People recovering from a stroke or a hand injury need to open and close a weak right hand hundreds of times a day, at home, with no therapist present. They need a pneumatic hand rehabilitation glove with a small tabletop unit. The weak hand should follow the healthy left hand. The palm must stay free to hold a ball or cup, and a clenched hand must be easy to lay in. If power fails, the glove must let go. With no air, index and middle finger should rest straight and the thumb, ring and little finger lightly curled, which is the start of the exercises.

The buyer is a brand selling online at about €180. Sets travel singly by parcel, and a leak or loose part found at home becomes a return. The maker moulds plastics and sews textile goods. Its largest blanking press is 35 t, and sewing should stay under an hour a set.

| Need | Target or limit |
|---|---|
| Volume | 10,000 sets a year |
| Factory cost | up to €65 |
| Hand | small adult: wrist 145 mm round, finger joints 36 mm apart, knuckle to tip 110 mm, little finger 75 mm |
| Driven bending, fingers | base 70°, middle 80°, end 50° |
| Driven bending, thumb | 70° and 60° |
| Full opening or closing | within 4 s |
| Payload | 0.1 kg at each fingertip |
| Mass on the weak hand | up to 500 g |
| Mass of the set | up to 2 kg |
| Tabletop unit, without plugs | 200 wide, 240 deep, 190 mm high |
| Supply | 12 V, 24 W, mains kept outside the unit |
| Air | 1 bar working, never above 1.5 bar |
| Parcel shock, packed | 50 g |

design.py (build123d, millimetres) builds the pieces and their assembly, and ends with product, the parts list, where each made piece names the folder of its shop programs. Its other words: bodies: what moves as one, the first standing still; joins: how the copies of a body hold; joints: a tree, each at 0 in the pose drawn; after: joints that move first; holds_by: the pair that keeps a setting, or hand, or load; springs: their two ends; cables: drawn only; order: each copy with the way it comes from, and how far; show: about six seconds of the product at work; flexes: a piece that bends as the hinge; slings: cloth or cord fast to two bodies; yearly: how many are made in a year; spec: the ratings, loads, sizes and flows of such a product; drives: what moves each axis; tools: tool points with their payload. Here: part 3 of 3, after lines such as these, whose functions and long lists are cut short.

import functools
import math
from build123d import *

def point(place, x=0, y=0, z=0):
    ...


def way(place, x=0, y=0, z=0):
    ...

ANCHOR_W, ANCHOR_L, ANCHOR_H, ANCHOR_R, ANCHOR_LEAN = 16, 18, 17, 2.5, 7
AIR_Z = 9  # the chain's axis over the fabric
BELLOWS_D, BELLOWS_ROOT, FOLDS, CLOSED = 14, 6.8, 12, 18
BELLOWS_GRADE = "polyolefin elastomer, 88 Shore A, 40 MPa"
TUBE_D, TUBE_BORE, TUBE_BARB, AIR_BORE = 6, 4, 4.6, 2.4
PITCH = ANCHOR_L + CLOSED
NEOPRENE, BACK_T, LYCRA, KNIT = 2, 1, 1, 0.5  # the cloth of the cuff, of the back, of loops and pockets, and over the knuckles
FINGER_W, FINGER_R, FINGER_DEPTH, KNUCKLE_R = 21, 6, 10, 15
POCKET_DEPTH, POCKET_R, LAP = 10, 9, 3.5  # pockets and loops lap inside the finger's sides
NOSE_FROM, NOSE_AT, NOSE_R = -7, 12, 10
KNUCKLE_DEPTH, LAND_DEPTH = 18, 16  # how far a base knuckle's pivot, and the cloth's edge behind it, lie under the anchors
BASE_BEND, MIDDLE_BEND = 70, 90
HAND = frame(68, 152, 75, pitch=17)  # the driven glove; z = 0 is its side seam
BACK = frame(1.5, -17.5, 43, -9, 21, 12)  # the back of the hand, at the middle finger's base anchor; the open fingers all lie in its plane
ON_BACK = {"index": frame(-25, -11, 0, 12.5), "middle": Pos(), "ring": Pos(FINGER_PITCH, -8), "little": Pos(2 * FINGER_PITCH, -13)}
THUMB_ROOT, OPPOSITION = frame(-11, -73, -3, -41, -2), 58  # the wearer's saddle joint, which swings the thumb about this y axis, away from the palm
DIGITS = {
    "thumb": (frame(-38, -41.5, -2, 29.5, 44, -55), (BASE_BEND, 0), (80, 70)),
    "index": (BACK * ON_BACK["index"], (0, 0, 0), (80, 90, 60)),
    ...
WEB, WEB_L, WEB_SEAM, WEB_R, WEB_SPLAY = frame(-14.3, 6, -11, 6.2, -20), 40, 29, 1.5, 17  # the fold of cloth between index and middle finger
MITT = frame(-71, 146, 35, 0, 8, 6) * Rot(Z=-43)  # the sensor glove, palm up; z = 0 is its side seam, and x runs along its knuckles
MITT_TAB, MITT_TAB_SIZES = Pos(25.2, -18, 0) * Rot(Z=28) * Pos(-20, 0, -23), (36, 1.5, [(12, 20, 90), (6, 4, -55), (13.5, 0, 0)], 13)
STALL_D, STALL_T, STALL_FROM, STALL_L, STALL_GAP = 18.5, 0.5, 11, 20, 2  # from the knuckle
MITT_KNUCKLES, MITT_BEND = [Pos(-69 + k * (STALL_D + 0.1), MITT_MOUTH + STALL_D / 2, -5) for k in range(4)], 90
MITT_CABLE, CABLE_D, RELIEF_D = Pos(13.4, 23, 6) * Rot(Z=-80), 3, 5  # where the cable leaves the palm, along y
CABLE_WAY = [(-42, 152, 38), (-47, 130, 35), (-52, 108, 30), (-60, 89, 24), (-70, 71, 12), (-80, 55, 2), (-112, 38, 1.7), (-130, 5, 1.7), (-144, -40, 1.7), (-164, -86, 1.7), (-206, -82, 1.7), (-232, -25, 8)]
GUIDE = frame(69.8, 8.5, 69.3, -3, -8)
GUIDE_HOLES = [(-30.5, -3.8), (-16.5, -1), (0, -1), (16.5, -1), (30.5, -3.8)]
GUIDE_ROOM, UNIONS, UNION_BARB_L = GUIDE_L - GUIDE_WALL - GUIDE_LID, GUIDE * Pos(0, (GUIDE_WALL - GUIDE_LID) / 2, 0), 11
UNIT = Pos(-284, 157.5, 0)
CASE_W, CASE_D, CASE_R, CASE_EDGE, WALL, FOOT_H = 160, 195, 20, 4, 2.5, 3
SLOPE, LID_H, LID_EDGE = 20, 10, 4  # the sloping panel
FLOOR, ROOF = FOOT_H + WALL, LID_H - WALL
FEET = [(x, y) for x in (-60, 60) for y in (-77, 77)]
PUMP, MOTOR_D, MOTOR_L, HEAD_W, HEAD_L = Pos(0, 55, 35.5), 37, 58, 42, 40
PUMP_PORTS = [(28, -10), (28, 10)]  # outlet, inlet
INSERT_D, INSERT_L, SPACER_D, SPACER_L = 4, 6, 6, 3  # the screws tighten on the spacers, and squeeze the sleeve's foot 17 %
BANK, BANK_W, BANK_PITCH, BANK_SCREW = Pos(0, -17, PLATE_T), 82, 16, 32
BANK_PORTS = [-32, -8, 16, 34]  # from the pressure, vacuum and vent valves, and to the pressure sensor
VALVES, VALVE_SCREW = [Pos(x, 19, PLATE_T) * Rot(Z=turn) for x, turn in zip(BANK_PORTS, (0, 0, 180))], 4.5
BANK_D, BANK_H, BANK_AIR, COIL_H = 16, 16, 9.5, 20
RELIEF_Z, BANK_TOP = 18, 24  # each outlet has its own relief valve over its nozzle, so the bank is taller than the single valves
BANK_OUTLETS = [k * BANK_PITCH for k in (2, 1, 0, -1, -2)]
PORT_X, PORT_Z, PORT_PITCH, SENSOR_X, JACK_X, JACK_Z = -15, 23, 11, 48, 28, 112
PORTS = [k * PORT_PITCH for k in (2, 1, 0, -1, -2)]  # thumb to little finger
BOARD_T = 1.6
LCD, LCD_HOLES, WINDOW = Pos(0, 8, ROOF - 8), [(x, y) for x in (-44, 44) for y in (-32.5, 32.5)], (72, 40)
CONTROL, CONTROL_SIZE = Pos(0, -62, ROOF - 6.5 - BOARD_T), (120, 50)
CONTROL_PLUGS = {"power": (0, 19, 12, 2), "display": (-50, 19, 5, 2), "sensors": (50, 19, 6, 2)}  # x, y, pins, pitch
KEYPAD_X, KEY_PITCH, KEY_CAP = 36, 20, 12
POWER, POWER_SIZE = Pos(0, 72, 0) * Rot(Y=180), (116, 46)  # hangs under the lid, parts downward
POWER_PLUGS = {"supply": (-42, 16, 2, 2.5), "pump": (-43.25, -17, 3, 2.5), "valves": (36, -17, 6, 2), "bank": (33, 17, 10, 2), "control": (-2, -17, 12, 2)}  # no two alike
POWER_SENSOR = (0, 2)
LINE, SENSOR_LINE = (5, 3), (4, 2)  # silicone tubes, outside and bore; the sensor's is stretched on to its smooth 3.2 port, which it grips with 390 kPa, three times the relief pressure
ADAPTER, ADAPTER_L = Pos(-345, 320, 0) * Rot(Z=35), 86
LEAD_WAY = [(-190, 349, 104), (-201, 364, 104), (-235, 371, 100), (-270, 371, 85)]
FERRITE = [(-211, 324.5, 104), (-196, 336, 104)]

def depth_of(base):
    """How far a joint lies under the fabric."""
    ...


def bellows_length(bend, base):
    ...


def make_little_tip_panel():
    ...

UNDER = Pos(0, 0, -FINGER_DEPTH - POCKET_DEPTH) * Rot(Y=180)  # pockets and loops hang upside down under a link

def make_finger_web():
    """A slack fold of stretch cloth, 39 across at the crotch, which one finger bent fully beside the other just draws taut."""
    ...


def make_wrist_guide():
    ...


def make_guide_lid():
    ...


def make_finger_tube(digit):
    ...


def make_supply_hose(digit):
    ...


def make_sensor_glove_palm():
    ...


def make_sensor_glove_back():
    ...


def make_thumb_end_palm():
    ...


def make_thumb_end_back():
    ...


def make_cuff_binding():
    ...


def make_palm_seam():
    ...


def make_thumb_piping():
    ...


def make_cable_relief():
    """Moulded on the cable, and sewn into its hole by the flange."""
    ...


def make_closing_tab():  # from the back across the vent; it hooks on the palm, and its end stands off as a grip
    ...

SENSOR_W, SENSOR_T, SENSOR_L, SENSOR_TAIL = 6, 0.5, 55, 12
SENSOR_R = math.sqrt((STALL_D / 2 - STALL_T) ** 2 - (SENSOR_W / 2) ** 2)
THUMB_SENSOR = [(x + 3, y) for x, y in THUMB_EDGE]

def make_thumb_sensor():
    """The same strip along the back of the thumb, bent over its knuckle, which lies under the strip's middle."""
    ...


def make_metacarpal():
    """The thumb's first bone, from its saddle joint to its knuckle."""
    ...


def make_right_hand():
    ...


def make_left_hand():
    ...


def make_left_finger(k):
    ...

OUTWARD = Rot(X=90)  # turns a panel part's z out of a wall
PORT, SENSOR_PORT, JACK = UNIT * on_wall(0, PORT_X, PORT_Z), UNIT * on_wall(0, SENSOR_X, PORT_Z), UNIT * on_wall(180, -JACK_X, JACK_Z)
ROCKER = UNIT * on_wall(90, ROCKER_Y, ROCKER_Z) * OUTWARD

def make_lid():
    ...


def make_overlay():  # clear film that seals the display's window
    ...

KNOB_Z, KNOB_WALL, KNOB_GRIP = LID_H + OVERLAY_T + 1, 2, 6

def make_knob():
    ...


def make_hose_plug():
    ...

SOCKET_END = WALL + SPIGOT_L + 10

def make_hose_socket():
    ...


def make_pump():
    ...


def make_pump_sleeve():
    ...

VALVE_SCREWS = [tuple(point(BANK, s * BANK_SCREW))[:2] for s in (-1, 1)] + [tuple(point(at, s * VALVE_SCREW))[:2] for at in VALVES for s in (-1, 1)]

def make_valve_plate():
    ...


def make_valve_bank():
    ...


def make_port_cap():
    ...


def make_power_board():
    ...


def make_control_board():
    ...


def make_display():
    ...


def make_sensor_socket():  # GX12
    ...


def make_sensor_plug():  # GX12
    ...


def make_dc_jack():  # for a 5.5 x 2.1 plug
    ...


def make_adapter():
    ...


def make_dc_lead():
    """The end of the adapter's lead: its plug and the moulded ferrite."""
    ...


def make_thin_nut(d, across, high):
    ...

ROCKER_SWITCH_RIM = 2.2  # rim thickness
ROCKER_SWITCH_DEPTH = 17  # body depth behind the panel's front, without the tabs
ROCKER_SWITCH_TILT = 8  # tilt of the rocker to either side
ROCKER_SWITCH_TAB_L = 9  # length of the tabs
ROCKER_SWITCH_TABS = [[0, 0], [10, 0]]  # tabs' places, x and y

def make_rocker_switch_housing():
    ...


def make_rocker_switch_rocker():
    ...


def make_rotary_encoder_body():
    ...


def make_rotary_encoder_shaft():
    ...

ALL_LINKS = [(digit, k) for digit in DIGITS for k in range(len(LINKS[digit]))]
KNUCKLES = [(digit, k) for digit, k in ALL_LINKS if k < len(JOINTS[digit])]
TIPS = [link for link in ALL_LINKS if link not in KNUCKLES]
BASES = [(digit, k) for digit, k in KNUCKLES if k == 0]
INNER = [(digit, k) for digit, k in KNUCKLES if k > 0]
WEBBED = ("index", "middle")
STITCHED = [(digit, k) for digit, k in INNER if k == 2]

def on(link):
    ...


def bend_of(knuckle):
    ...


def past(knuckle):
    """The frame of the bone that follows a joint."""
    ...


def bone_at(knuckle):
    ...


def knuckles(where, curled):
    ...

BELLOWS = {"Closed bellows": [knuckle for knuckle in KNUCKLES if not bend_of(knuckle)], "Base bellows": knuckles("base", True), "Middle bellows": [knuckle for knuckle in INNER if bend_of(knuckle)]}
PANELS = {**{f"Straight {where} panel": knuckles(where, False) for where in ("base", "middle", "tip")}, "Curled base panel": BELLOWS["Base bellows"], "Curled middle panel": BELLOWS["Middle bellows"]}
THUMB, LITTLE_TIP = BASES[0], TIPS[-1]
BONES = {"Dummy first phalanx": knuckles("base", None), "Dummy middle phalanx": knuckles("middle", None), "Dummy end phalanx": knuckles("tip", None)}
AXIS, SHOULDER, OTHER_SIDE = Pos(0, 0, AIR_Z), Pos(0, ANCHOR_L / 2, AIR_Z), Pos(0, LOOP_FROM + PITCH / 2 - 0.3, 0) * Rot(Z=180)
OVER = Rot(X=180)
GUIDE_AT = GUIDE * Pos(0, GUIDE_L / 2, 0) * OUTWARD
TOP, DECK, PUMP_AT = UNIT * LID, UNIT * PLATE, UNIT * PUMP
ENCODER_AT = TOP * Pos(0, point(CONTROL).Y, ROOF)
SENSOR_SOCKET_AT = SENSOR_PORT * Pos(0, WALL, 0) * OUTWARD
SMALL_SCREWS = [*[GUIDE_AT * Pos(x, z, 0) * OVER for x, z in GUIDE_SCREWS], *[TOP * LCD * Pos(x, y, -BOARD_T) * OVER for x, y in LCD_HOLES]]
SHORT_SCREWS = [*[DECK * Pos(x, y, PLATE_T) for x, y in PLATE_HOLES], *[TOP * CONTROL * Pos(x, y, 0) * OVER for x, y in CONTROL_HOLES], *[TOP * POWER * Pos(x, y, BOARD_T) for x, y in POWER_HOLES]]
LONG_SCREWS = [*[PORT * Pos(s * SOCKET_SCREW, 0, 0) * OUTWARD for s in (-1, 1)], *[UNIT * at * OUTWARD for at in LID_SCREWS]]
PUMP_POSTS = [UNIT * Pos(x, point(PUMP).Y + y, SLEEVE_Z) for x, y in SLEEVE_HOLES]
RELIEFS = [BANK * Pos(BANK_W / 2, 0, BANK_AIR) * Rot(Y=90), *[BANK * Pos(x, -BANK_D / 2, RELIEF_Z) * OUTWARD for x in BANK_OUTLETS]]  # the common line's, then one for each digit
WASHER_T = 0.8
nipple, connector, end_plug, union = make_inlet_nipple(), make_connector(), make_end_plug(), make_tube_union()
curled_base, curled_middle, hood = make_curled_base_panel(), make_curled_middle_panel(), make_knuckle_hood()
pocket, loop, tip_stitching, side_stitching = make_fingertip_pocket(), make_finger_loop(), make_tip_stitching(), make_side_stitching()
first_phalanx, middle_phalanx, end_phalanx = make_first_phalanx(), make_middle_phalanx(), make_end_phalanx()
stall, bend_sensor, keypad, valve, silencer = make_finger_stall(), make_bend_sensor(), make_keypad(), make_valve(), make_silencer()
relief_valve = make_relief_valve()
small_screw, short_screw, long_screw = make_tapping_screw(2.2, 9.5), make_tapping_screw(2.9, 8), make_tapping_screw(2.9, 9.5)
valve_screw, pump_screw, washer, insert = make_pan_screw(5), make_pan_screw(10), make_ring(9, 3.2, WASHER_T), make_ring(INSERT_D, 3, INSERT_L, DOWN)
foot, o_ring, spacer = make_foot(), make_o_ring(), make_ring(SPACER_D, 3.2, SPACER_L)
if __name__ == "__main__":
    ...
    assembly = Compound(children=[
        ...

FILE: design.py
        *[on(link) * curled_middle for link in PANELS["Curled middle panel"]],  # Curled middle panel
        on(LITTLE_TIP) * make_little_tip_panel(),  # Little tip panel-1
        *[on(link) * UNDER * pocket for link in TIPS],  # Fingertip pocket
        *[on(link) * UNDER * loop for link in INNER],  # Finger loop
        *[on(link) * tip_stitching for link in TIPS],  # Tip stitching
        *[on(link) * side * side_stitching for link in STITCHED for side in (Pos(), OTHER_SIDE)],  # Side stitching
        HAND * BACK * WEB * make_finger_web(),  # Finger web-1
        GUIDE_AT * make_wrist_guide(),  # Wrist guide-1
        GUIDE_AT * make_guide_lid(),  # Guide lid-1
        *[UNIONS * Pos(x, 0, z) * union for x, z in GUIDE_HOLES],  # Tube union
        Pos() * make_finger_tube("thumb"),  # Thumb tube-1
        Pos() * make_finger_tube("index"),  # Index tube-1
        Pos() * make_finger_tube("middle"),  # Middle tube-1
        Pos() * make_finger_tube("ring"),  # Ring tube-1
        Pos() * make_finger_tube("little"),  # Little tube-1
        Pos() * make_supply_hose("thumb"),  # Thumb hose-1
        Pos() * make_supply_hose("index"),  # Index hose-1
        Pos() * make_supply_hose("middle"),  # Middle hose-1
        Pos() * make_supply_hose("ring"),  # Ring hose-1
        Pos() * make_supply_hose("little"),  # Little hose-1
        PORT * make_hose_plug(),  # Hose plug-1
        PORT * make_hose_socket(),  # Hose socket-1
        *[PORT * Pos(x, WALL + 1.1, 0) * OUTWARD * o_ring for x in PORTS],  # O-ring
        MITT * make_sensor_glove_palm(),  # Sensor glove palm-1
        MITT * make_sensor_glove_back(),  # Sensor glove back-1
        MITT * make_thumb_end_palm(),  # Thumb end palm-1
        MITT * make_thumb_end_back(),  # Thumb end back-1
        MITT * make_cuff_binding(),  # Cuff binding-1
        MITT * make_thumb_piping(),  # Thumb piping-1
        MITT * make_palm_seam(),  # Palm seam-1
        *[MITT * at * hood for at in MITT_KNUCKLES],  # Knuckle hood
        *[MITT * at * Pos(0, 0, STALL_FROM + STALL_L) * Rot(Z=-80) * stall for at in MITT_KNUCKLES],  # Stall
        MITT * MITT_TAB * make_closing_tab(),  # Closing tab-1
        MITT * MITT_CABLE * make_cable_relief(),  # Cable relief-1
        *[MITT * at * bend_sensor for at in MITT_KNUCKLES],  # Bend sensor
        MITT * make_thumb_sensor(),  # Thumb sensor-1
        TOP * make_lid(),  # Lid-1
        TOP * Pos(0, 0, LID_H) * make_overlay(),  # Overlay-1
        *[TOP * CONTROL * Pos(s * KEYPAD_X, 0, BOARD_T) * keypad for s in (-1, 1)],  # Keypad
        ENCODER_AT * Pos(0, 0, KNOB_Z - ROOF) * make_knob(),  # Knob-1
        ENCODER_AT * make_rotary_encoder_body(),  # Encoder-1
        ENCODER_AT * make_rotary_encoder_shaft(),  # Encoder shaft-1
        TOP * LCD * make_display(),  # Display-1

        TOP * CONTROL * make_control_board(),  # Control board-1
        TOP * POWER * make_power_board(),  # Power board-1
        PUMP_AT * make_pump(),  # Pump-1
        PUMP_AT * make_pump_sleeve(),  # Pump sleeve-1
        *[at * insert for at in PUMP_POSTS],  # Insert
        *[at * spacer for at in PUMP_POSTS],  # Spacer
        *[at * Pos(0, 0, SPACER_L) * washer for at in PUMP_POSTS],  # Washer
        *[at * Pos(0, 0, SPACER_L + WASHER_T) * pump_screw for at in PUMP_POSTS],  # Pump screw
        DECK * make_valve_plate(),  # Valve plate-1
        DECK * BANK * make_valve_bank(),  # Valve bank-1
        *[DECK * at * relief_valve for at in RELIEFS],  # Relief valve
        *[DECK * at * valve for at in VALVES],  # Valve
        *[DECK * at * Pos(0, 0, BANK_H + COIL_H + 1) * silencer for at in VALVES],  # Silencer
        DECK * VALVES[2] * Pos(0, -8, BANK_AIR) * OUTWARD * make_port_cap(),  # Port cap-1
        *[DECK * Pos(x, y, 0) * OVER * valve_screw for x, y in VALVE_SCREWS],  # Valve screw
        ROCKER * make_rocker_switch_housing(),  # Power switch-1
        ROCKER * make_rocker_switch_rocker(),  # Rocker-1
        JACK * OUTWARD * make_dc_jack(),  # DC jack-1
        JACK * Pos(0, WALL, 0) * OUTWARD * OVER * make_thin_nut(8, 13, 4),  # Jack nut-1
        SENSOR_SOCKET_AT * make_sensor_socket(),  # Sensor socket-1
        SENSOR_PORT * OUTWARD * make_thin_nut(12, 14, 2),  # Socket nut-1
        SENSOR_SOCKET_AT * make_sensor_plug(),  # Sensor plug-1
        *[at * small_screw for at in SMALL_SCREWS],  # Small screw
        *[at * short_screw for at in SHORT_SCREWS],  # Short screw
        *[at * long_screw for at in LONG_SCREWS],  # Long screw
        *[UNIT * Pos(x, y, FOOT_H) * foot for x, y in FEET],  # Foot
        ADAPTER * make_adapter(),  # Adapter-1
        Pos() * make_dc_lead(),  # DC lead-1
        Pos() * make_right_hand(),  # Dummy right hand-1
        HAND * make_metacarpal(),  # Dummy metacarpal-1
        *[bone_at(knuckle) * first_phalanx for knuckle in BONES["Dummy first phalanx"]],  # Dummy first phalanx
        *[bone_at(knuckle) * middle_phalanx for knuckle in BONES["Dummy middle phalanx"]],  # Dummy middle phalanx
        *[bone_at(knuckle) * end_phalanx for knuckle in BONES["Dummy end phalanx"]],  # Dummy end phalanx
        Pos() * make_left_hand(),  # Dummy left hand-1
        MITT * MITT_KNUCKLES[0] * make_left_finger(0),  # Dummy left index-1
        MITT * MITT_KNUCKLES[1] * make_left_finger(1),  # Dummy left middle-1
        MITT * MITT_KNUCKLES[2] * make_left_finger(2),  # Dummy left ring-1
        MITT * MITT_KNUCKLES[3] * make_left_finger(3),  # Dummy left little-1
    ])


# ---------------------------------------------------------------- product
def xyz(v):
    return [round(c, 3) for c in v]


def copies(name, count, first=1):
    return [f"{name}-{i}" for i in range(first, first + count)]


def copy(name, links, link):
    return f"{name}-{links.index(link) + 1}"


def copy_of(kinds, knuckle):
    return next(copy(name, links, knuckle) for name, links in kinds.items() if knuckle in links)


def anchor_of(link):
    return copy("Tip anchor", TIPS, link) if link in TIPS else copy("Anchor seat", KNUCKLES, link)


def fitting_of(link):
    return copy_of({"Inlet nipple": BASES, "Connector": INNER, "End plug": TIPS}, link)


def stitches_of(link):
    return [copy("Tip stitching", TIPS, link)] if link in TIPS else copies("Side stitching", 2, 2 * STITCHED.index(link) + 1) if link in STITCHED else []


def sling_of(link):
    """What passes under the finger at a link."""
    return [copy("Fingertip pocket", TIPS, link)] if link in TIPS else [copy("Finger loop", INNER, link)] if link in INNER else []


def nose_of(link):
    return ["Little tip panel-1"] * (link == LITTLE_TIP)


def fabric_of(link):
    return copy_of(PANELS, (link[0], link[1] - 1)) if link[1] else "Thumb land-1" if link == THUMB else "Glove back-1"


def joint_of(knuckle):
    digit, k = knuckle
    return digit + " " + (("base", "end") if digit == "thumb" else ("base", "middle", "end"))[k]


def body_of(link):
    return f"{link[0]} link {link[1]}" if link[1] or link == THUMB else "frame"


def seat_in(link, end):
    """Where a bellows bears on the far (1) or near (-1) end of a link's anchor."""
    return [body_of(link), xyz(point(on(link) * AXIS, y=end * ANCHOR_L / 2))]


def link_copies(link):
    chain = [copy("Anchor cover", KNUCKLES, link), copy_of(BELLOWS, link)] if link in KNUCKLES else []
    return [fabric_of(link), *nose_of(link), anchor_of(link), copy("Backing tab", ALL_LINKS, link), fitting_of(link), *chain, *sling_of(link), *stitches_of(link), copy_of(BONES, (link[0], link[1] - 1)) if link[1] else "Dummy metacarpal-1"]


def digit_joins():
    joins = []
    for link in ALL_LINKS:
        joins += [[anchor_of(link), copy("Backing tab", ALL_LINKS, link), "glue"], [anchor_of(link), fabric_of(link), "glue"]]
        joins += [[anchor_of(link), fitting_of(link), "snap"]] if link in TIPS else []
        joins += [[fabric_of(link), other, "sew"] for other in sling_of(link) + stitches_of(link) + nose_of(link)]
        joins += [[nose, other, how] for nose in nose_of(link) for other, how in ((anchor_of(link), "glue"), (sling_of(link)[0], "sew"))]
    for link in KNUCKLES:
        joins += [[anchor_of(link), copy("Anchor cover", KNUCKLES, link), "snap"], [fabric_of(link), fabric_of((link[0], link[1] + 1)), "sew"]]
        joins += [[copy_of(BELLOWS, link), fitting_of(link), "weld"]]
        joins += [[anchor_of(link), copy_of(PANELS, link), "glue"]] if link in INNER else []
    return joins


def put(names, place, *moves):
    """A step of the order; its moves lead from the copy's place outward, in that frame."""
    return {"put": [names] if isinstance(names, str) else names, "path": [xyz(way(place, *move)) for move in moves]}


def digit_steps(digit):
    links = [link for link in ALL_LINKS if link[0] == digit]
    steps = [{"put": [fitting_of(links[0])]}]
    for link, after in zip(links, links[1:]):
        steps += [put(copy_of(BELLOWS, link), on(link), (0, 12, 0)), put(fitting_of(after), on(after), (0, 12, 0))]
    for link in links[:-1]:
        steps += [put(anchor_of(link), on(link), (0, 0, -18), (25, 0, 0)), put(copy("Anchor cover", KNUCKLES, link), on(link), (0, 0, 25))]
    steps.append(put(anchor_of(links[-1]), on(links[-1]), (0, 20, 0)))
    steps.append(put(f"@{digit} cloth", on(links[0]), (30, 0, 0)))
    steps += [put(copy("Backing tab", ALL_LINKS, link), on(link), (0, 0, -12), (25, 0, 0)) for link in links[1:]]
    steps += [put(copy_of(BONES, link), past(link), (0, 0, -8), (30, 0, 0)) for link in links[:-1]]
    for link in links:
        steps += [put(name, on(link), (0, 0, -9 - LAP), (30, 0, 0)) for name in sling_of(link)]
        steps += [{"put": [name], "in_place": "threaded"} for name in stitches_of(link)]
    cloth = [put(name, on(link), (0, 0, 25)) for link in links[1:] for name in (fabric_of(link), *nose_of(link))]  # sewn before any stiff part goes on
    steps, tab = [{"group": digit + " cloth", "steps": cloth}, *steps], put(copy("Backing tab", ALL_LINKS, links[0]), on(links[0]), (0, 0, -8), (0, -10, -10))
    if digit == "thumb":
        root = [put("Thumb land-1", on(THUMB), (0, -10, -10)), tab, put("Dummy metacarpal-1", past(THUMB), (0, -30, 0))]
        return [{"group": digit, "steps": [*steps, *root]}, put("@" + digit, HAND, (-4, 14, -4), (-90, 0, -30))]
    return [{"group": digit, "steps": steps}, put("@" + digit, on(links[0]), (0, 4, 2), (0, 80, 0)), tab]


def made(name, material, finish, **more):
    return {name: {"folder": name.lower().replace(" ", "_"), "material": material, "finish": finish, **more}}


def unit(name, sold_as, material, finish, grams, **more):
    return {name: {"bought": sold_as, "material": material, "finish": finish, "grams": grams, **more}}


def thread(male, d, pitch, a, b):
    return {"male": male, "d": d, "pitch": pitch, "from": list(a), "to": list(b)}


WHITE, BLACK, CLOTH, SKIN = "white plastic", "black plastic", "black fabric", "#c89478 plastic"
TUBES, HOSES = [f"{digit.capitalize()} tube-1" for digit in DIGITS], [f"{digit.capitalize()} hose-1" for digit in DIGITS]
LEFT_FINGERS = [f"Dummy left {digit}-1" for digit in list(DIGITS)[1:]]
SENSED = [f"left {digit}" for digit in list(DIGITS)[1:]]
ROCKER_SOLD, ENCODER_SOLD = "rectangular rocker switch 31 x 14, cut-out 28 x 11, 1-pole, 16 A", "rotary encoder 11 mm, 20 detents, 20 pulses, shaft 20"
PIECES = [
    *[made(name, "ABS", WHITE) for name in ("Anchor seat", "Anchor cover", "Tip anchor", "Wrist guide", "Guide lid", "Case", "Lid", "Hose socket", "Knob")], made("Hose plug", "PC", WHITE),
    made("Backing tab", "ABS", BLACK), made("Tube union", "acetal (POM)", BLACK),
    # At 130 kPa the wall stretches 9 % round, and a full stroke bends it 9 %.
    *[made(name, "LDPE", "black rubber", flexible=True, grade=BELLOWS_GRADE) for name in BELLOWS],
    *[made(name, "HDPE", BLACK) for name in ("Inlet nipple", "Connector", "End plug")],
    *[made(name, "fabric", CLOTH, flexible=True, grade="nylon-elastane four-way stretch knit") for name in PANELS], made("Little tip panel", "fabric", CLOTH),
    made("Glove back", "fabric", CLOTH, grade="jersey-faced neoprene sponge"), made("Thumb land", "fabric", CLOTH, flexible=True, grade="jersey-faced neoprene sponge"),
    *[made(name, "fabric", CLOTH, grade="loop fabric, soft on its back") for name in ("Cuff", "Palm wrap", "Palm strap", "Palm tab")],
    *[made(name, "fabric", CLOTH, grade="hook tape") for name in ("Wrist strap", "Hook patch", "Closing tab")],
    *[made(name, "fabric", CLOTH) for name in ("Fingertip pocket", "Finger loop", "Finger web", "Sensor glove palm", "Sensor glove back", "Thumb end palm", "Thumb end back", "Knuckle hood", "Stall")],  # stretch knit
    unit("Cuff binding", "elastic binding tape 7 mm, black", "fabric", CLOTH, 0.4), unit("Thumb piping", "piping 3 mm, black", "fabric", CLOTH, 0.3),
    unit("Palm seam", "polyester overlock thread, black", "fabric", CLOTH, 0.02),
    made("Overlay", "PET", "clear"), made("Keypad", "silicone", "grey rubber"), made("Pump sleeve", "rubber EPDM", "black rubber"),
    made("Valve plate", "galvanised steel DX51D", "zinc steel"), made("Control board", "FR4", "green"), made("Power board", "FR4", "green"),
    *[unit(name, "polyester overlock thread, yellow", "fabric", "#b8b82c fabric", grams) for name, grams in (("Tip stitching", 0.15), ("Side stitching", 0.03))],
    *[unit(name[:-2], "polyurethane air tube 6 x 4", "TPU", BLACK, 2, tube=TUBE_D) for name in TUBES],
    *[unit(name[:-2], "polyurethane air hose 6 x 4", "TPU", BLACK, 12, tube=TUBE_D) for name in HOSES],
    unit("Bend sensor", "resistive flex sensor 55 mm, 25k", "PET", "#b87830 plastic", 0.3, flexible=True),
    unit("Thumb sensor", "resistive flex sensor 55 mm, 25k, for the thumb", "PET", "#b87830 plastic", 0.3, flexible=True),
    unit("Pump", "diaphragm air pump with DC motor 12 V 12 W, 10 L/min, +150 and -60 kPa", "steel", "zinc steel", 290),
    unit("Valve", "3/2 direct-acting solenoid valve 12 V 1.2 W, with leads", "steel", "zinc steel", 22, threads=[thread(False, 3, 0.5, (s * VALVE_SCREW, 0, 0), (s * VALVE_SCREW, 0, 5)) for s in (-1, 1)]),
    unit("Valve bank", "manifold with five normally open 2/2 solenoid valves 12 V 1.2 W, with leads and an M5 relief port on each outlet", "steel", "zinc steel", 130,
         threads=[*[thread(False, 3, 0.5, (s * BANK_SCREW, 0, 0), (s * BANK_SCREW, 0, 5)) for s in (-1, 1)], thread(False, 5, 0.8, (BANK_W / 2, 0, BANK_AIR), (BANK_W / 2 - 6, 0, BANK_AIR)),
                  *[thread(False, 5, 0.8, (x, -BANK_D / 2, RELIEF_Z), (x, 6 - BANK_D / 2, RELIEF_Z)) for x in BANK_OUTLETS]]),
    unit("Relief valve", "pressure relief valve M5, 130 kPa", "brass", "brass", 6, threads=[thread(True, 5, 0.8, (0, 0, 0), (0, 0, -4.5))]),
    unit("Silencer", "porous push-on silencer 4 mm", "HDPE", WHITE, 0.5), unit("Port cap", "silicone end cap 3 x 9", "silicone", "grey rubber", 0.2),
    unit("Washer", "large washer ISO 7093 M3", "steel", "zinc steel", 0.35), unit("Spacer", "aluminium round spacer M3 x 3, plain, outside 6", "aluminium", "plain aluminium", 0.16), unit("Cable relief", "moulded sew-in strain relief for 3 mm cable", "TPE", BLACK, 0.3),
    unit("Power switch", ROCKER_SOLD, "pa66", BLACK, 5.5), unit("Rocker", ROCKER_SOLD, "pa66", BLACK, 1.7),
    unit("Encoder", ENCODER_SOLD, "steel", "zinc steel", 4.5), unit("Encoder shaft", ENCODER_SOLD, "aluminium", "aluminium", 1.4),
    unit("Display", "graphic LCD module 128 x 64, 93 x 70, 5 V", "glass", "#1c3c78 plastic", 69),
    unit("Sensor socket", "GX12 6-pin panel socket", "zinc", "nickel", 5, threads=[thread(True, 12, 1, (0, 0, 0), (0, 0, 9.5))]),
    unit("Socket nut", "panel nut M12x1", "brass", "nickel", 0.9, threads=[thread(False, 12, 1, (0, 0, 0), (0, 0, 2))]),
    unit("Sensor plug", "GX12 6-pin cable plug", "zinc", "nickel", 11, threads=[thread(False, 12, 1, (0, 0, 5), (0, 0, 9.6))]),
    unit("Adapter", "medical plug-in power adapter 12 V 3 A", "ABS", BLACK, 150), unit("DC lead", "DC plug 5.5 x 2.1 with ferrite", "rubber", BLACK, 20),
    # The M3 screws have a nylon locking patch. The sensor cable is sleeved to 4 mm under its plug's clamp.
    *[{name: {"bought": size}} for name, size in (("Small screw", "TAPPING 2.2x9.5"), ("Short screw", "TAPPING 2.9x8"), ("Long screw", "TAPPING 2.9x9.5"), ("Valve screw", "ISO7045 M3x5"),
                                                  ("Pump screw", "ISO7045 M3x10"), ("Insert", "INSERT M3x6"), ("O-ring", "ORING 5x1.5"), ("Foot", "FOOT 12x3"),
                                                  ("DC jack", "JACK 5.5x2.1"), ("Jack nut", "ISO4035 M8x1"))],
    *[unit(name, "foam " + name.lower(), "foam", SKIN, grams, prop=True) for name, grams in (("Dummy right hand", 30), ("Dummy metacarpal", 0.3), ("Dummy left hand", 35), *[(name, 0.2) for name in BONES], *[(name[:-2], 0.6) for name in LEFT_FINGERS])],
]

DOWNWARD, UPWARD = (0, 0, -30), (0, 0, 30)
UNIT_STEPS = [
    {"put": ["Case-1"]}, put(copies("Foot", 4), UNIT, DOWNWARD), put(copies("Insert", 4), UNIT, (0, 0, 170)),
    {"group": "socket", "steps": [{"put": ["Hose socket-1"]}, put(copies("O-ring", 5), PORT, (0, -20, 0))]},
    put("@socket", PORT, (0, 8, 0), (0, 0, 160)), put(copies("Long screw", 2), PORT, (0, -20, 0)),
    put("Sensor socket-1", SENSOR_PORT, (0, 14, 0), (0, 0, 160)), put("Socket nut-1", SENSOR_PORT, (0, -20, 0)),
    put("DC jack-1", JACK, (0, -20, 0)), put("Jack nut-1", JACK, (0, 16, 0), (0, 0, 70)), put(["Power switch-1", "Rocker-1"], ROCKER, (0, 0, 35)),
    {"group": "valves", "steps": [{"put": ["Valve plate-1"]}, put(["Valve bank-1", *copies("Valve", 3)], DECK, UPWARD), put(copies("Valve screw", 8), DECK, DOWNWARD),
                                  put("Relief valve-1", DECK, (30, 0, 0)), put(copies("Relief valve", 5, 2), DECK, (0, -30, 0)), put(copies("Silencer", 3), DECK, UPWARD), put("Port cap-1", DECK, (0, 20, 0))]},
    put("@valves", UNIT, (0, 0, 170)), put(copies("Short screw", 4), UNIT, (0, 0, 170)),
    {"group": "pump", "steps": [{"put": ["Pump-1"]}, put("Pump sleeve-1", UNIT, (-70, 0, 0))]},
    put("@pump", UNIT, (0, 0, 170)), put(copies("Spacer", 4), UNIT, (0, 0, 170)), put(copies("Washer", 4), UNIT, (0, 0, 170)), put(copies("Pump screw", 4), UNIT, (0, 0, 170)),
    {"group": "controls", "steps": [{"put": ["Control board-1"]}, put(["Encoder-1", "Encoder shaft-1"], TOP, UPWARD), put(copies("Keypad", 2), TOP, UPWARD)]},
    {"group": "lid", "steps": [{"put": ["Lid-1"]}, put("Display-1", TOP, DOWNWARD), put(copies("Small screw", 4, 5), TOP, DOWNWARD), put("@controls", TOP, (0, 0, -45)),
                               put("Power board-1", TOP, DOWNWARD), put(copies("Short screw", 9, 5), TOP, DOWNWARD), put("Overlay-1", TOP, UPWARD), put("Knob-1", TOP, UPWARD)]},
    put("@lid", TOP, (0, 0, 50)), put(copies("Long screw", 2, 3), UNIT, (20, 0, 0)), put(copies("Long screw", 2, 5), UNIT, (-20, 0, 0)),
]
GLOVE_STEPS = [
    {"group": "glove", "steps": [{"put": ["Glove back-1"]}, put("Cuff-1", HAND, (0, -10, -8), (0, -30, 0)), *[step for digit in ON_BACK for step in digit_steps(digit)], put("Finger web-1", HAND * BACK * WEB, (0, 100, 0)),
                                 put("Dummy right hand-1", HAND, (0, -4, -3), (0, -30, -28), (0, -150, -60)), put("Palm strap-1", HAND * BACK, (-110, 0, 0)),
                                 {"group": "tab", "steps": [{"put": ["Palm tab-1"]}, put("Hook patch-1", HAND * BACK, (0, 0, 30))]}, put("@tab", HAND * BACK, (70, 0, 0)),
                                 put("Palm wrap-1", HAND, (0, 0, -60)), put("Wrist strap-1", HAND, (10, 0, -40)), *digit_steps("thumb")]},
    put("@glove", UNIT, (0, 0, 200)),
    {"group": "guide", "steps": [{"put": ["Wrist guide-1"]}, put(copies("Tube union", 5), GUIDE, (0, 45, 0)), put("Guide lid-1", GUIDE, (0, 20, 0)), put(copies("Small screw", 4), GUIDE, (0, 20, 0))]},
    put("@guide", GUIDE, (0, 0, 60)), {"put": TUBES, "in_place": "threaded"}, put("Hose plug-1", PORT, (0, -30, 0)), {"put": HOSES, "in_place": "threaded"},
]
MITT_STEPS = [
    {"group": "palm", "steps": [{"put": ["Sensor glove palm-1"]}, put("Cable relief-1", MITT * MITT_CABLE, (0, -12, 0), (0, 0, -30)), put("Thumb end palm-1", MITT, (0, 30, 0)), {"put": ["Palm seam-1"], "in_place": "threaded"}]},
    {"group": "sensor glove", "steps": [{"put": ["Sensor glove back-1"]}, put("Thumb end back-1", MITT, (0, 30, 0)), *[put(name, MITT, (0, 30, 0)) for name in copies("Knuckle hood", 4)],
                                        put([*copies("Bend sensor", 4), "Thumb sensor-1"], MITT, (0, 0, 50)), put("Dummy left hand-1", MITT, (0, 0, 80)), put("@palm", MITT, (0, 0, 80)),
                                        *[put(name, MITT, (0, 0, 50)) for name in copies("Stall", 4)], put("Thumb piping-1", MITT, (-30, 0, 0)), {"put": ["Cuff binding-1"], "in_place": "wound"},
                                        put("Closing tab-1", MITT * MITT_TAB, (30, 0, -20)), *[put(name, MITT, (0, 0, 60)) for name in LEFT_FINGERS]]},
    put("@sensor glove", UNIT, (0, 0, 200)), put("Sensor plug-1", SENSOR_PORT, (0, -30, 0)), put("Adapter-1", UNIT, (0, 0, 60)), put("DC lead-1", JACK, (0, -30, 0)),
]


def span(knuckle):
    full = DIGITS[knuckle[0]][2][knuckle[1]]
    return [-bend_of(knuckle), full - bend_of(knuckle)]


def curl(share, *digits):
    """The joint values at which these digits are bent through a share of their ranges."""
    return {joint_of(k): round(span(k)[0] + share * (span(k)[1] - span(k)[0]), 1) for k in KNUCKLES if k[0] in digits}


PINCH = (42, 0.13, 0.56)  # the thumb's root, and how far thumb and index finger are curled, where their pads meet


def sensed(share):
    return {name: (share - 1) * MITT_BEND for name in SENSED}


def cable(d, finish, *stops):
    """A cable on the first body; a stop is a frame, a point in it and the way the cable runs there."""
    return {"d": d, "finish": finish, "through": [["frame", xyz(point(place, *at)), xyz(way(place, *along).normalized())] for place, at, along in stops]}


def pin(plugs, name, k=None):
    x, y, count, pitch = plugs[name]
    return x + (0 if k is None else (k - (count - 1) / 2) * pitch), y


def to_power(name, k=None):
    """Up into a plug of the power board."""
    return [(TOP * POWER, (*pin(POWER_PLUGS, name, k), z), (0, 0, -1)) for z in (16, BOARD_T)]


def to_control(name):
    return [(TOP * CONTROL, (*pin(CONTROL_PLUGS, name), z), (0, 0, 1)) for z in (-12, 0)]


def backward(stops):
    return [(place, at, tuple(-c for c in along)) for place, at, along in reversed(stops)]


def coil_leads(coil, plug, first=0):
    """Two wires, with a loop toward the front so that the lid lifts far enough to unplug them."""
    leads = []
    for k, (x, finish) in enumerate(((-2.5, RED), (2.5, BLUE))):
        foot, low = point(UNIT.inverse() * coil, x, 15), 1.5 * (plug != "bank")
        loop = [(UNIT, (foot.X, foot.Y - 2, 64), (0, -0.5, 1)), (UNIT, (foot.X, -54, 72 + 2 * low), BACK_Y), (UNIT, (foot.X, -54, 88 - 2 * low), Y), (UNIT, (foot.X / 3 - 25, 25, 96 - 2 * low), (0, 1, 0.4))]
        leads.append(cable(1.2, finish, (coil, (x, 9, BANK_H + 8), Y), (coil, (x, 15, BANK_H + 14), Z), *loop, *to_power(plug, first + k)))
    return leads


def smoothly(*spots):
    """Stops at all spots but the first and the last, which only steer the cable."""
    spots = [Vector(spot) for spot in spots]
    return [(Pos(), tuple(b), tuple(c - a)) for a, b, c in zip(spots, spots[1:], spots[2:])]


RED, BLUE, SILICONE, GREY, SHEATH = "red rubber", "blue rubber", "#d8dcdc rubber", "grey rubber", "black rubber"
X, Y, Z = (1, 0, 0), (0, 1, 0), (0, 0, 1)
BACK_X, BACK_Y, BACK_Z = (-1, 0, 0), (0, -1, 0), (0, 0, -1)
AIR_LINES = [
    *[cable(LINE[0], SILICONE, (DECK * at, (0, 7, BANK_AIR), Y), (DECK * at, (0, 14, BANK_AIR), Y), (DECK * at, (0, 30, BANK_AIR + 17), Z), (DECK * at, (0, 30, high - 16), Z),
            (PUMP_AT, (x - 20, y - 4, high - 19), X), (PUMP_AT, (x, y, HEAD_W / 2 + 9), BACK_Z), (PUMP_AT, (x, y, HEAD_W / 2), BACK_Z)) for at, (x, y), high in zip(VALVES, PUMP_PORTS, (70, 78))],
    *[cable(LINE[0], SILICONE, (DECK * Pos(point(at)), (0, -7, BANK_AIR), BACK_Y), (DECK * BANK, (x, BANK_D / 2, BANK_AIR), BACK_Y)) for at, x in zip(VALVES, BANK_PORTS)],
    cable(SENSOR_LINE[0], SILICONE, (DECK * BANK, (BANK_PORTS[3], BANK_D / 2, BANK_AIR), Y), (DECK * BANK, (BANK_PORTS[3], 22, BANK_AIR), Y), (DECK * BANK, (BANK_PORTS[3], 44, 36), Z),
          (UNIT, (43, 6, 84), X), (UNIT, (66, 32, 84), Y), (UNIT, (40, 58, 86), BACK_X), *[(TOP * POWER, (*POWER_SENSOR, z), BACK_Z) for z in (14, BOARD_T + 4)]),
    *[cable(LINE[0], SILICONE, *[(DECK * BANK, (x, -BANK_D / 2 - y, BANK_AIR), BACK_Y) for y in (0, 7)], *[(PORT, (port, SOCKET_END + y, 0), BACK_Y) for y in (3, 0)]) for x, port in zip(BANK_OUTLETS, PORTS)],
]
JACK_TAGS = [(JACK, (x, 13, 0), Y) for x in (-2, 2)]
ROCKER_TAGS = [(ROCKER, (x, y, -ROCKER_SWITCH_DEPTH - ROCKER_SWITCH_TAB_L), BACK_Z) for x, y in ROCKER_SWITCH_TABS]
WIRES = [
    cable(4, SHEATH, *smoothly(*FERRITE, *LEAD_WAY, point(ADAPTER, ADAPTER_L, 0, 16)), *[(ADAPTER, (ADAPTER_L / 2 + x, 0, 16), BACK_X) for x in (12, 0)]),
    cable(1.6, RED, JACK_TAGS[0], (UNIT, (48, 40, 92), (0, -1, -0.8)), (UNIT, (44, -21, 42), BACK_Z), *backward(ROCKER_TAGS[:1])),
    cable(1.6, RED, ROCKER_TAGS[1], (UNIT, (46, -11, 41), Z), (UNIT, (53, 36, 100), (0, 1, 0.7)), (UNIT, (62, 66, 74), (0, 0.3, -1)), (UNIT, (62, 82, 74), Z), *to_power("supply", 0)),
    cable(1.6, SHEATH, JACK_TAGS[1], (UNIT, (33, 73, 100), BACK_Z), (UNIT, (44, 78, 68), X), (UNIT, (53, 84, 100), Z), *to_power("supply", 1)),
    *[cable(1.6, finish, (PUMP_AT, (-MOTOR_L - 4.5, 0, z), BACK_X), (PUMP_AT, (-MOTOR_L - out, 0, z + 8), Z), (PUMP_AT, (-MOTOR_L - out + 4, 0, 45), (0.4, 0, 1)), (PUMP_AT, (-45, 26 + 2 * k, 62), (1, 0.3, 0)), (PUMP_AT, (-8, 20 + 2 * k, 64), (0.5, -1, 0)), (PUMP_AT, (20, -30 + 2 * k, 66), X), *to_power("pump", k + 1))
      for k, (z, out, finish) in enumerate(((12, 10, RED), (-12, 13, SHEATH)))],
    *[lead for k, at in enumerate(VALVES) for lead in coil_leads(DECK * at, "valves", 2 * k)],
    *[lead for k, x in enumerate(BANK_OUTLETS) for lead in coil_leads(DECK * BANK * Pos(x, 0, BANK_TOP - BANK_H), "bank", 2 * k)],
    cable(1, GREY, *backward(to_control("power")), (TOP, (1, 5, -24), Y), *to_power("control")),
    cable(1, GREY, *backward(to_control("display")), (TOP, (-34, 0, -21), (0.3, 1, 0)), *[(TOP * LCD, (-16, 32.5, z), Z) for z in (-14, -BOARD_T - 6)]),
    cable(3, GREY, (SENSOR_SOCKET_AT, (0, 0, -10), BACK_Z), (UNIT, (SENSOR_X + 3, -66, 36), (0, 1, 0.8)), (UNIT, (64, -22, 62), Z), (UNIT, (56, -36, 82), (-0.3, -0.5, 1)), *to_control("sensors")),
    cable(CABLE_D, SHEATH, *[(MITT * MITT_CABLE, (0, y, 0), Y) for y in (-5, 3)], *smoothly(point(MITT * MITT_CABLE), *CABLE_WAY, point(SENSOR_SOCKET_AT, z=50)), *[(SENSOR_SOCKET_AT, (0, 0, z), BACK_Z) for z in (42, 34)]),
    *[cable(0.8, RED, (MITT, tail, BACK_Y), (MITT, (-4, 18, -10), (1, 0, 0.6)), (MITT * MITT_CABLE, (0, -5, 0), Y))
      for tail in [*[tuple(point(at, 0, -SENSOR_TAIL, -SENSOR_R)) for at in MITT_KNUCKLES], (*THUMB_SENSOR[0], 0)]],
]
# A bellows works with 79 mm2: it pushes with 7.9 N at +100 kPa, 10.3 N at the relief valve's 130, and pulls with 4.7 N at -60 kPa.
# Its folds take 0.08 N of that for each mm of stroke, 2.8 N at a base knuckle's full 35, and the knit over a knuckle takes 42 N mm at a base and 25 elsewhere. The ratings are what is left at full bend.
AREA, BAR, RELIEF_BAR, FOLD_RATE, CLOTH_MOMENT = 79, 1.0, 1.3, 0.08, {True: 42, False: 25}


def torque(knuckle, bar):
    base = knuckle in BASES
    stroke = bellows_length(span(knuckle)[1] - span(knuckle)[0], base) - CLOSED
    return round(((AREA * bar / 10 - FOLD_RATE * stroke) * (AIR_Z + depth_of(base)) - CLOTH_MOMENT[base]) / 1000, 2)


def stay_cord(digit, side):
    """In a side hem of a digit's cloth, from the back of the hand through each pivot to the tip."""
    x, links = side * (FINGER_W / 2 - KNIT), [link for link in ALL_LINKS if link[0] == digit]
    stops = [(links[0], (x - side * 2, ANCHOR_L / 2 - 3, -BACK_T), (0, 1, -1.4)), (links[0], (x, PITCH / 2 - 3, 2 - KNUCKLE_DEPTH), (0, 1, -1))]
    for link in links[1:]:
        stops += [(link, (x, 3 - PITCH / 2, -(KNUCKLE_DEPTH - 2 if link[1] == 1 else FINGER_DEPTH)), (0, 1, 0.6 * (link[1] == 1))), (link, (x, -KNIT if link in TIPS else PITCH / 2 - 3, -FINGER_DEPTH), Y)]
    return {"d": 0.6, "finish": CLOTH, "through": [[body_of(link), xyz(point(on(link), *at)), xyz(way(on(link), *along).normalized())] for link, at, along in stops]}


product = {
    "name": "Pneumatic hand rehabilitation glove",
    "yearly": 10000,
    "pieces": {name: entry for piece in PIECES for name, entry in piece.items()},
    "bodies": {"frame": ["Case-1"], **{body_of(link): link_copies(link) + ["Finger web-1"] * (link == ("index", 1)) for link in ALL_LINKS if body_of(link) != "frame"},
               **{name: [f"Stall-{k}", f"Knuckle hood-{k}", f"Bend sensor-{k}", LEFT_FINGERS[k - 1]] for k, name in enumerate(SENSED, 1)}, "rocker": ["Rocker-1"], "knob": ["Encoder shaft-1", "Knob-1"]},
    # Each anchor is bonded to the fabric and to the pegs of its tab. Both necks of each bellows are heat-welded on their fittings, so that no seal hangs on a cover.
    "joins": [
        *digit_joins(), *[["Finger web-1", fabric_of((digit, 1)), "sew"] for digit in WEBBED],
        ["Glove back-1", "Cuff-1", "sew"], ["Cuff-1", "Palm wrap-1", "sew"], ["Palm wrap-1", "Wrist strap-1", "sew"], ["Palm wrap-1", "Thumb land-1", "sew"],
        ["Glove back-1", "Palm strap-1", "sew"], ["Glove back-1", "Palm tab-1", "sew"], ["Palm tab-1", "Hook patch-1", "sew"],
        *[[tube, other, "press"] for k, tube in enumerate(TUBES, 1) for other in (f"Inlet nipple-{k}", f"Tube union-{k}")],
        *[[hose_, other, "press"] for k, hose_ in enumerate(HOSES, 1) for other in ("Hose plug-1", f"Tube union-{k}")],
        ["Hose plug-1", "Hose socket-1", "snap"], ["Power switch-1", "Case-1", "snap"], ["Overlay-1", "Lid-1", "glue"], ["Encoder-1", "Control board-1", "solder"],
        # The DC plug is held by the jack's spring contact, and the inserts are knurled and melted in
        ["Knob-1", "Encoder shaft-1", "press"], ["Pump-1", "Pump sleeve-1", "press"], ["DC lead-1", "DC jack-1", "press"],
        *[[name, "Case-1", "glue"] for name in copies("Foot", 4)], *[[name, "Case-1", "press"] for name in copies("Insert", 4)],
        *[[f"Silencer-{k}", f"Valve-{k}", "press"] for k in (1, 2, 3)], ["Port cap-1", "Valve-3", "press"],
        *[["Sensor glove palm-1", other, "sew"] for other in ("Sensor glove back-1", "Thumb end palm-1", "Cable relief-1", "Cuff binding-1", "Thumb piping-1", "Palm seam-1")],
        *[["Sensor glove back-1", other, "sew"] for other in ("Thumb end back-1", "Closing tab-1", "Thumb sensor-1", "Cuff binding-1", "Thumb piping-1")], ["Thumb end palm-1", "Thumb end back-1", "sew"],
        *[[f"Knuckle hood-{k}", other, "sew"] for k in (1, 2, 3, 4) for other in ("Sensor glove back-1", f"Stall-{k}", f"Bend sensor-{k}")], *[[f"Stall-{k}", f"Bend sensor-{k}", "sew"] for k in (1, 2, 3, 4)],
    ],
    "joints": [
        # No bellows crosses the thumb's root: the wearer or the therapist swings it, on its limp land. It is drawn tucked in; swung out, it meets the index finger pad to pad, or closes over the fist.
        {"name": "thumb root", "type": "hinge", "on": "frame", "moves": body_of(THUMB), "at": xyz(point(HAND * THUMB_ROOT)), "axis": xyz(way(HAND * THUMB_ROOT, y=-1)), "range": [0, OPPOSITION],
         "flexes": "Thumb land-1", "holds_by": "hand"},
        *[{"name": joint_of(k), "type": "hinge", "on": body_of(k), "moves": body_of((k[0], k[1] + 1)), "at": xyz(point(past(k))), "axis": xyz(way(past(k), -1)), "range": span(k), "flexes": copy_of(PANELS, k),
           **({"after": {joint_of(THUMB): -BASE_BEND}} if k[0] in WEBBED else {})} for k in KNUCKLES],  # the tucked thumb lies under these two fingers, and opens first
        *[{"name": name, "type": "hinge", "on": "frame", "moves": name, "at": xyz(point(MITT * at)), "axis": xyz(way(MITT, 1)), "range": [-MITT_BEND, 0], "flexes": f"Knuckle hood-{k}", "holds_by": "hand",
           "after": {other: -MITT_BEND for other in SENSED[k:]}} for k, (name, at) in enumerate(zip(SENSED, MITT_KNUCKLES), 1)],
        {"name": "power", "type": "hinge", "on": "frame", "moves": "rocker", "at": xyz(point(ROCKER, z=ROCKER_SWITCH_RIM / 2)), "axis": xyz(way(ROCKER, y=1)), "range": [-2 * ROCKER_SWITCH_TILT, 0], "holds_by": ["Power switch-1", "Rocker-1"]},
        {"name": "strength", "type": "hinge", "on": "frame", "moves": "knob", "at": xyz(point(ENCODER_AT)), "axis": xyz(way(ENCODER_AT, z=1))},
    ],
    "springs": [{"copy": copy_of(BELLOWS, k), "from": seat_in(k, 1), "to": seat_in((k[0], k[1] + 1), -1)} for k in KNUCKLES],
    "slings": [["Finger web-1", *[body_of((digit, 1)) for digit in WEBBED]], [TUBES[0], "frame", body_of(THUMB)]],

    # A drive is a bellows that lengthens over a knuckle, while pockets, loops and the palm strap hold its anchors on the bones, except the thumb's base anchor, which still lacks its band. The bellows of one digit share a valve and move together
    "drives": [{"joint": joint_of(k), "by": [copy_of(BELLOWS, k), copy_of(PANELS, k)], "rated": torque(k, BAR), "peak": torque(k, RELIEF_BAR),
                "speed": 30 if k[0] == "thumb" or k in knuckles("tip", None) else 40} for k in KNUCKLES],
    "tools": [{"on": copy("Fingertip pocket", TIPS, link), "at": xyz(point(on(link) * UNDER, y=NOSE_AT - 3)), "payload_kg": 0.1} for link in TIPS],
    # Rails: +12 V, 3 A from the adapter, through the rocker switch (the only stop: it cuts pump and valves, and all five channels then vent) and a 3 A fuse;
    # +5 V, 0.1 A from the power board's regulator, for controller, display and sensors.
    # Pump, 1 A: the power board's MOSFET, by a red and a black wire. Eight valve coils, 0.1 A each: a MOSFET each, by a red and a blue wire each.
    # Pressure sensor: on the power board, by an air line from the valve bank. Valve and pump signals and the pressure cross to the controller on a 12-way ribbon.
    # Keys and encoder: on the control board. Display: a 5-way ribbon. Five bend sensors: dividers on the control board, by the 6-core cable and the GX12 plug.
    "cables": [*AIR_LINES, *WIRES, *[stay_cord(digit, side) for digit in DIGITS for side in (-1, 1)]],
    "order": [*UNIT_STEPS, *GLOVE_STEPS, *MITT_STEPS],
    "show": [
        {"move": {"strength": 90}, "seconds": 0.3},
        {"move": {**curl(0, "thumb", "ring", "little"), **sensed(0)}, "seconds": 2.4},  # the driven hand mirrors the good one
        {"move": {"thumb root": OPPOSITION}, "seconds": 0.6},
        {"move": {**curl(0.95, *DIGITS), **sensed(1)}, "seconds": 2.6},  # a fist, with the thumb over the fingers
        {"move": {**curl(0, *DIGITS), **sensed(0)}, "seconds": 2.6},
        {"move": {"thumb root": PINCH[0]}, "seconds": 0.4},
        {"move": {**curl(PINCH[1], "thumb"), **curl(PINCH[2], "index"), SENSED[0]: -MITT_BEND / 2}, "seconds": 1.3},  # a pinch
        {"move": {**{joint_of(k): 0 for k in KNUCKLES if k[0] != "thumb"}, **sensed(1)}, "seconds": 2.3},
        {"move": {"thumb root": 0, **{joint_of(k): 0 for k in KNUCKLES if k[0] == "thumb"}}, "seconds": 2.0},
    ],
    "spec": {
        "grams": 1750,
        "volts": 12,
        "watts": 24,
        "flows": [{"of": "air", "bar": BAR, "in": xyz(point(PORT, PORTS[k], SOCKET_END - 1)), "out": xyz(point(on(link) * AXIS, y=-ANCHOR_L / 2 - 2)), "bore": 1.6} for k, link in enumerate(TIPS)],
    },
}
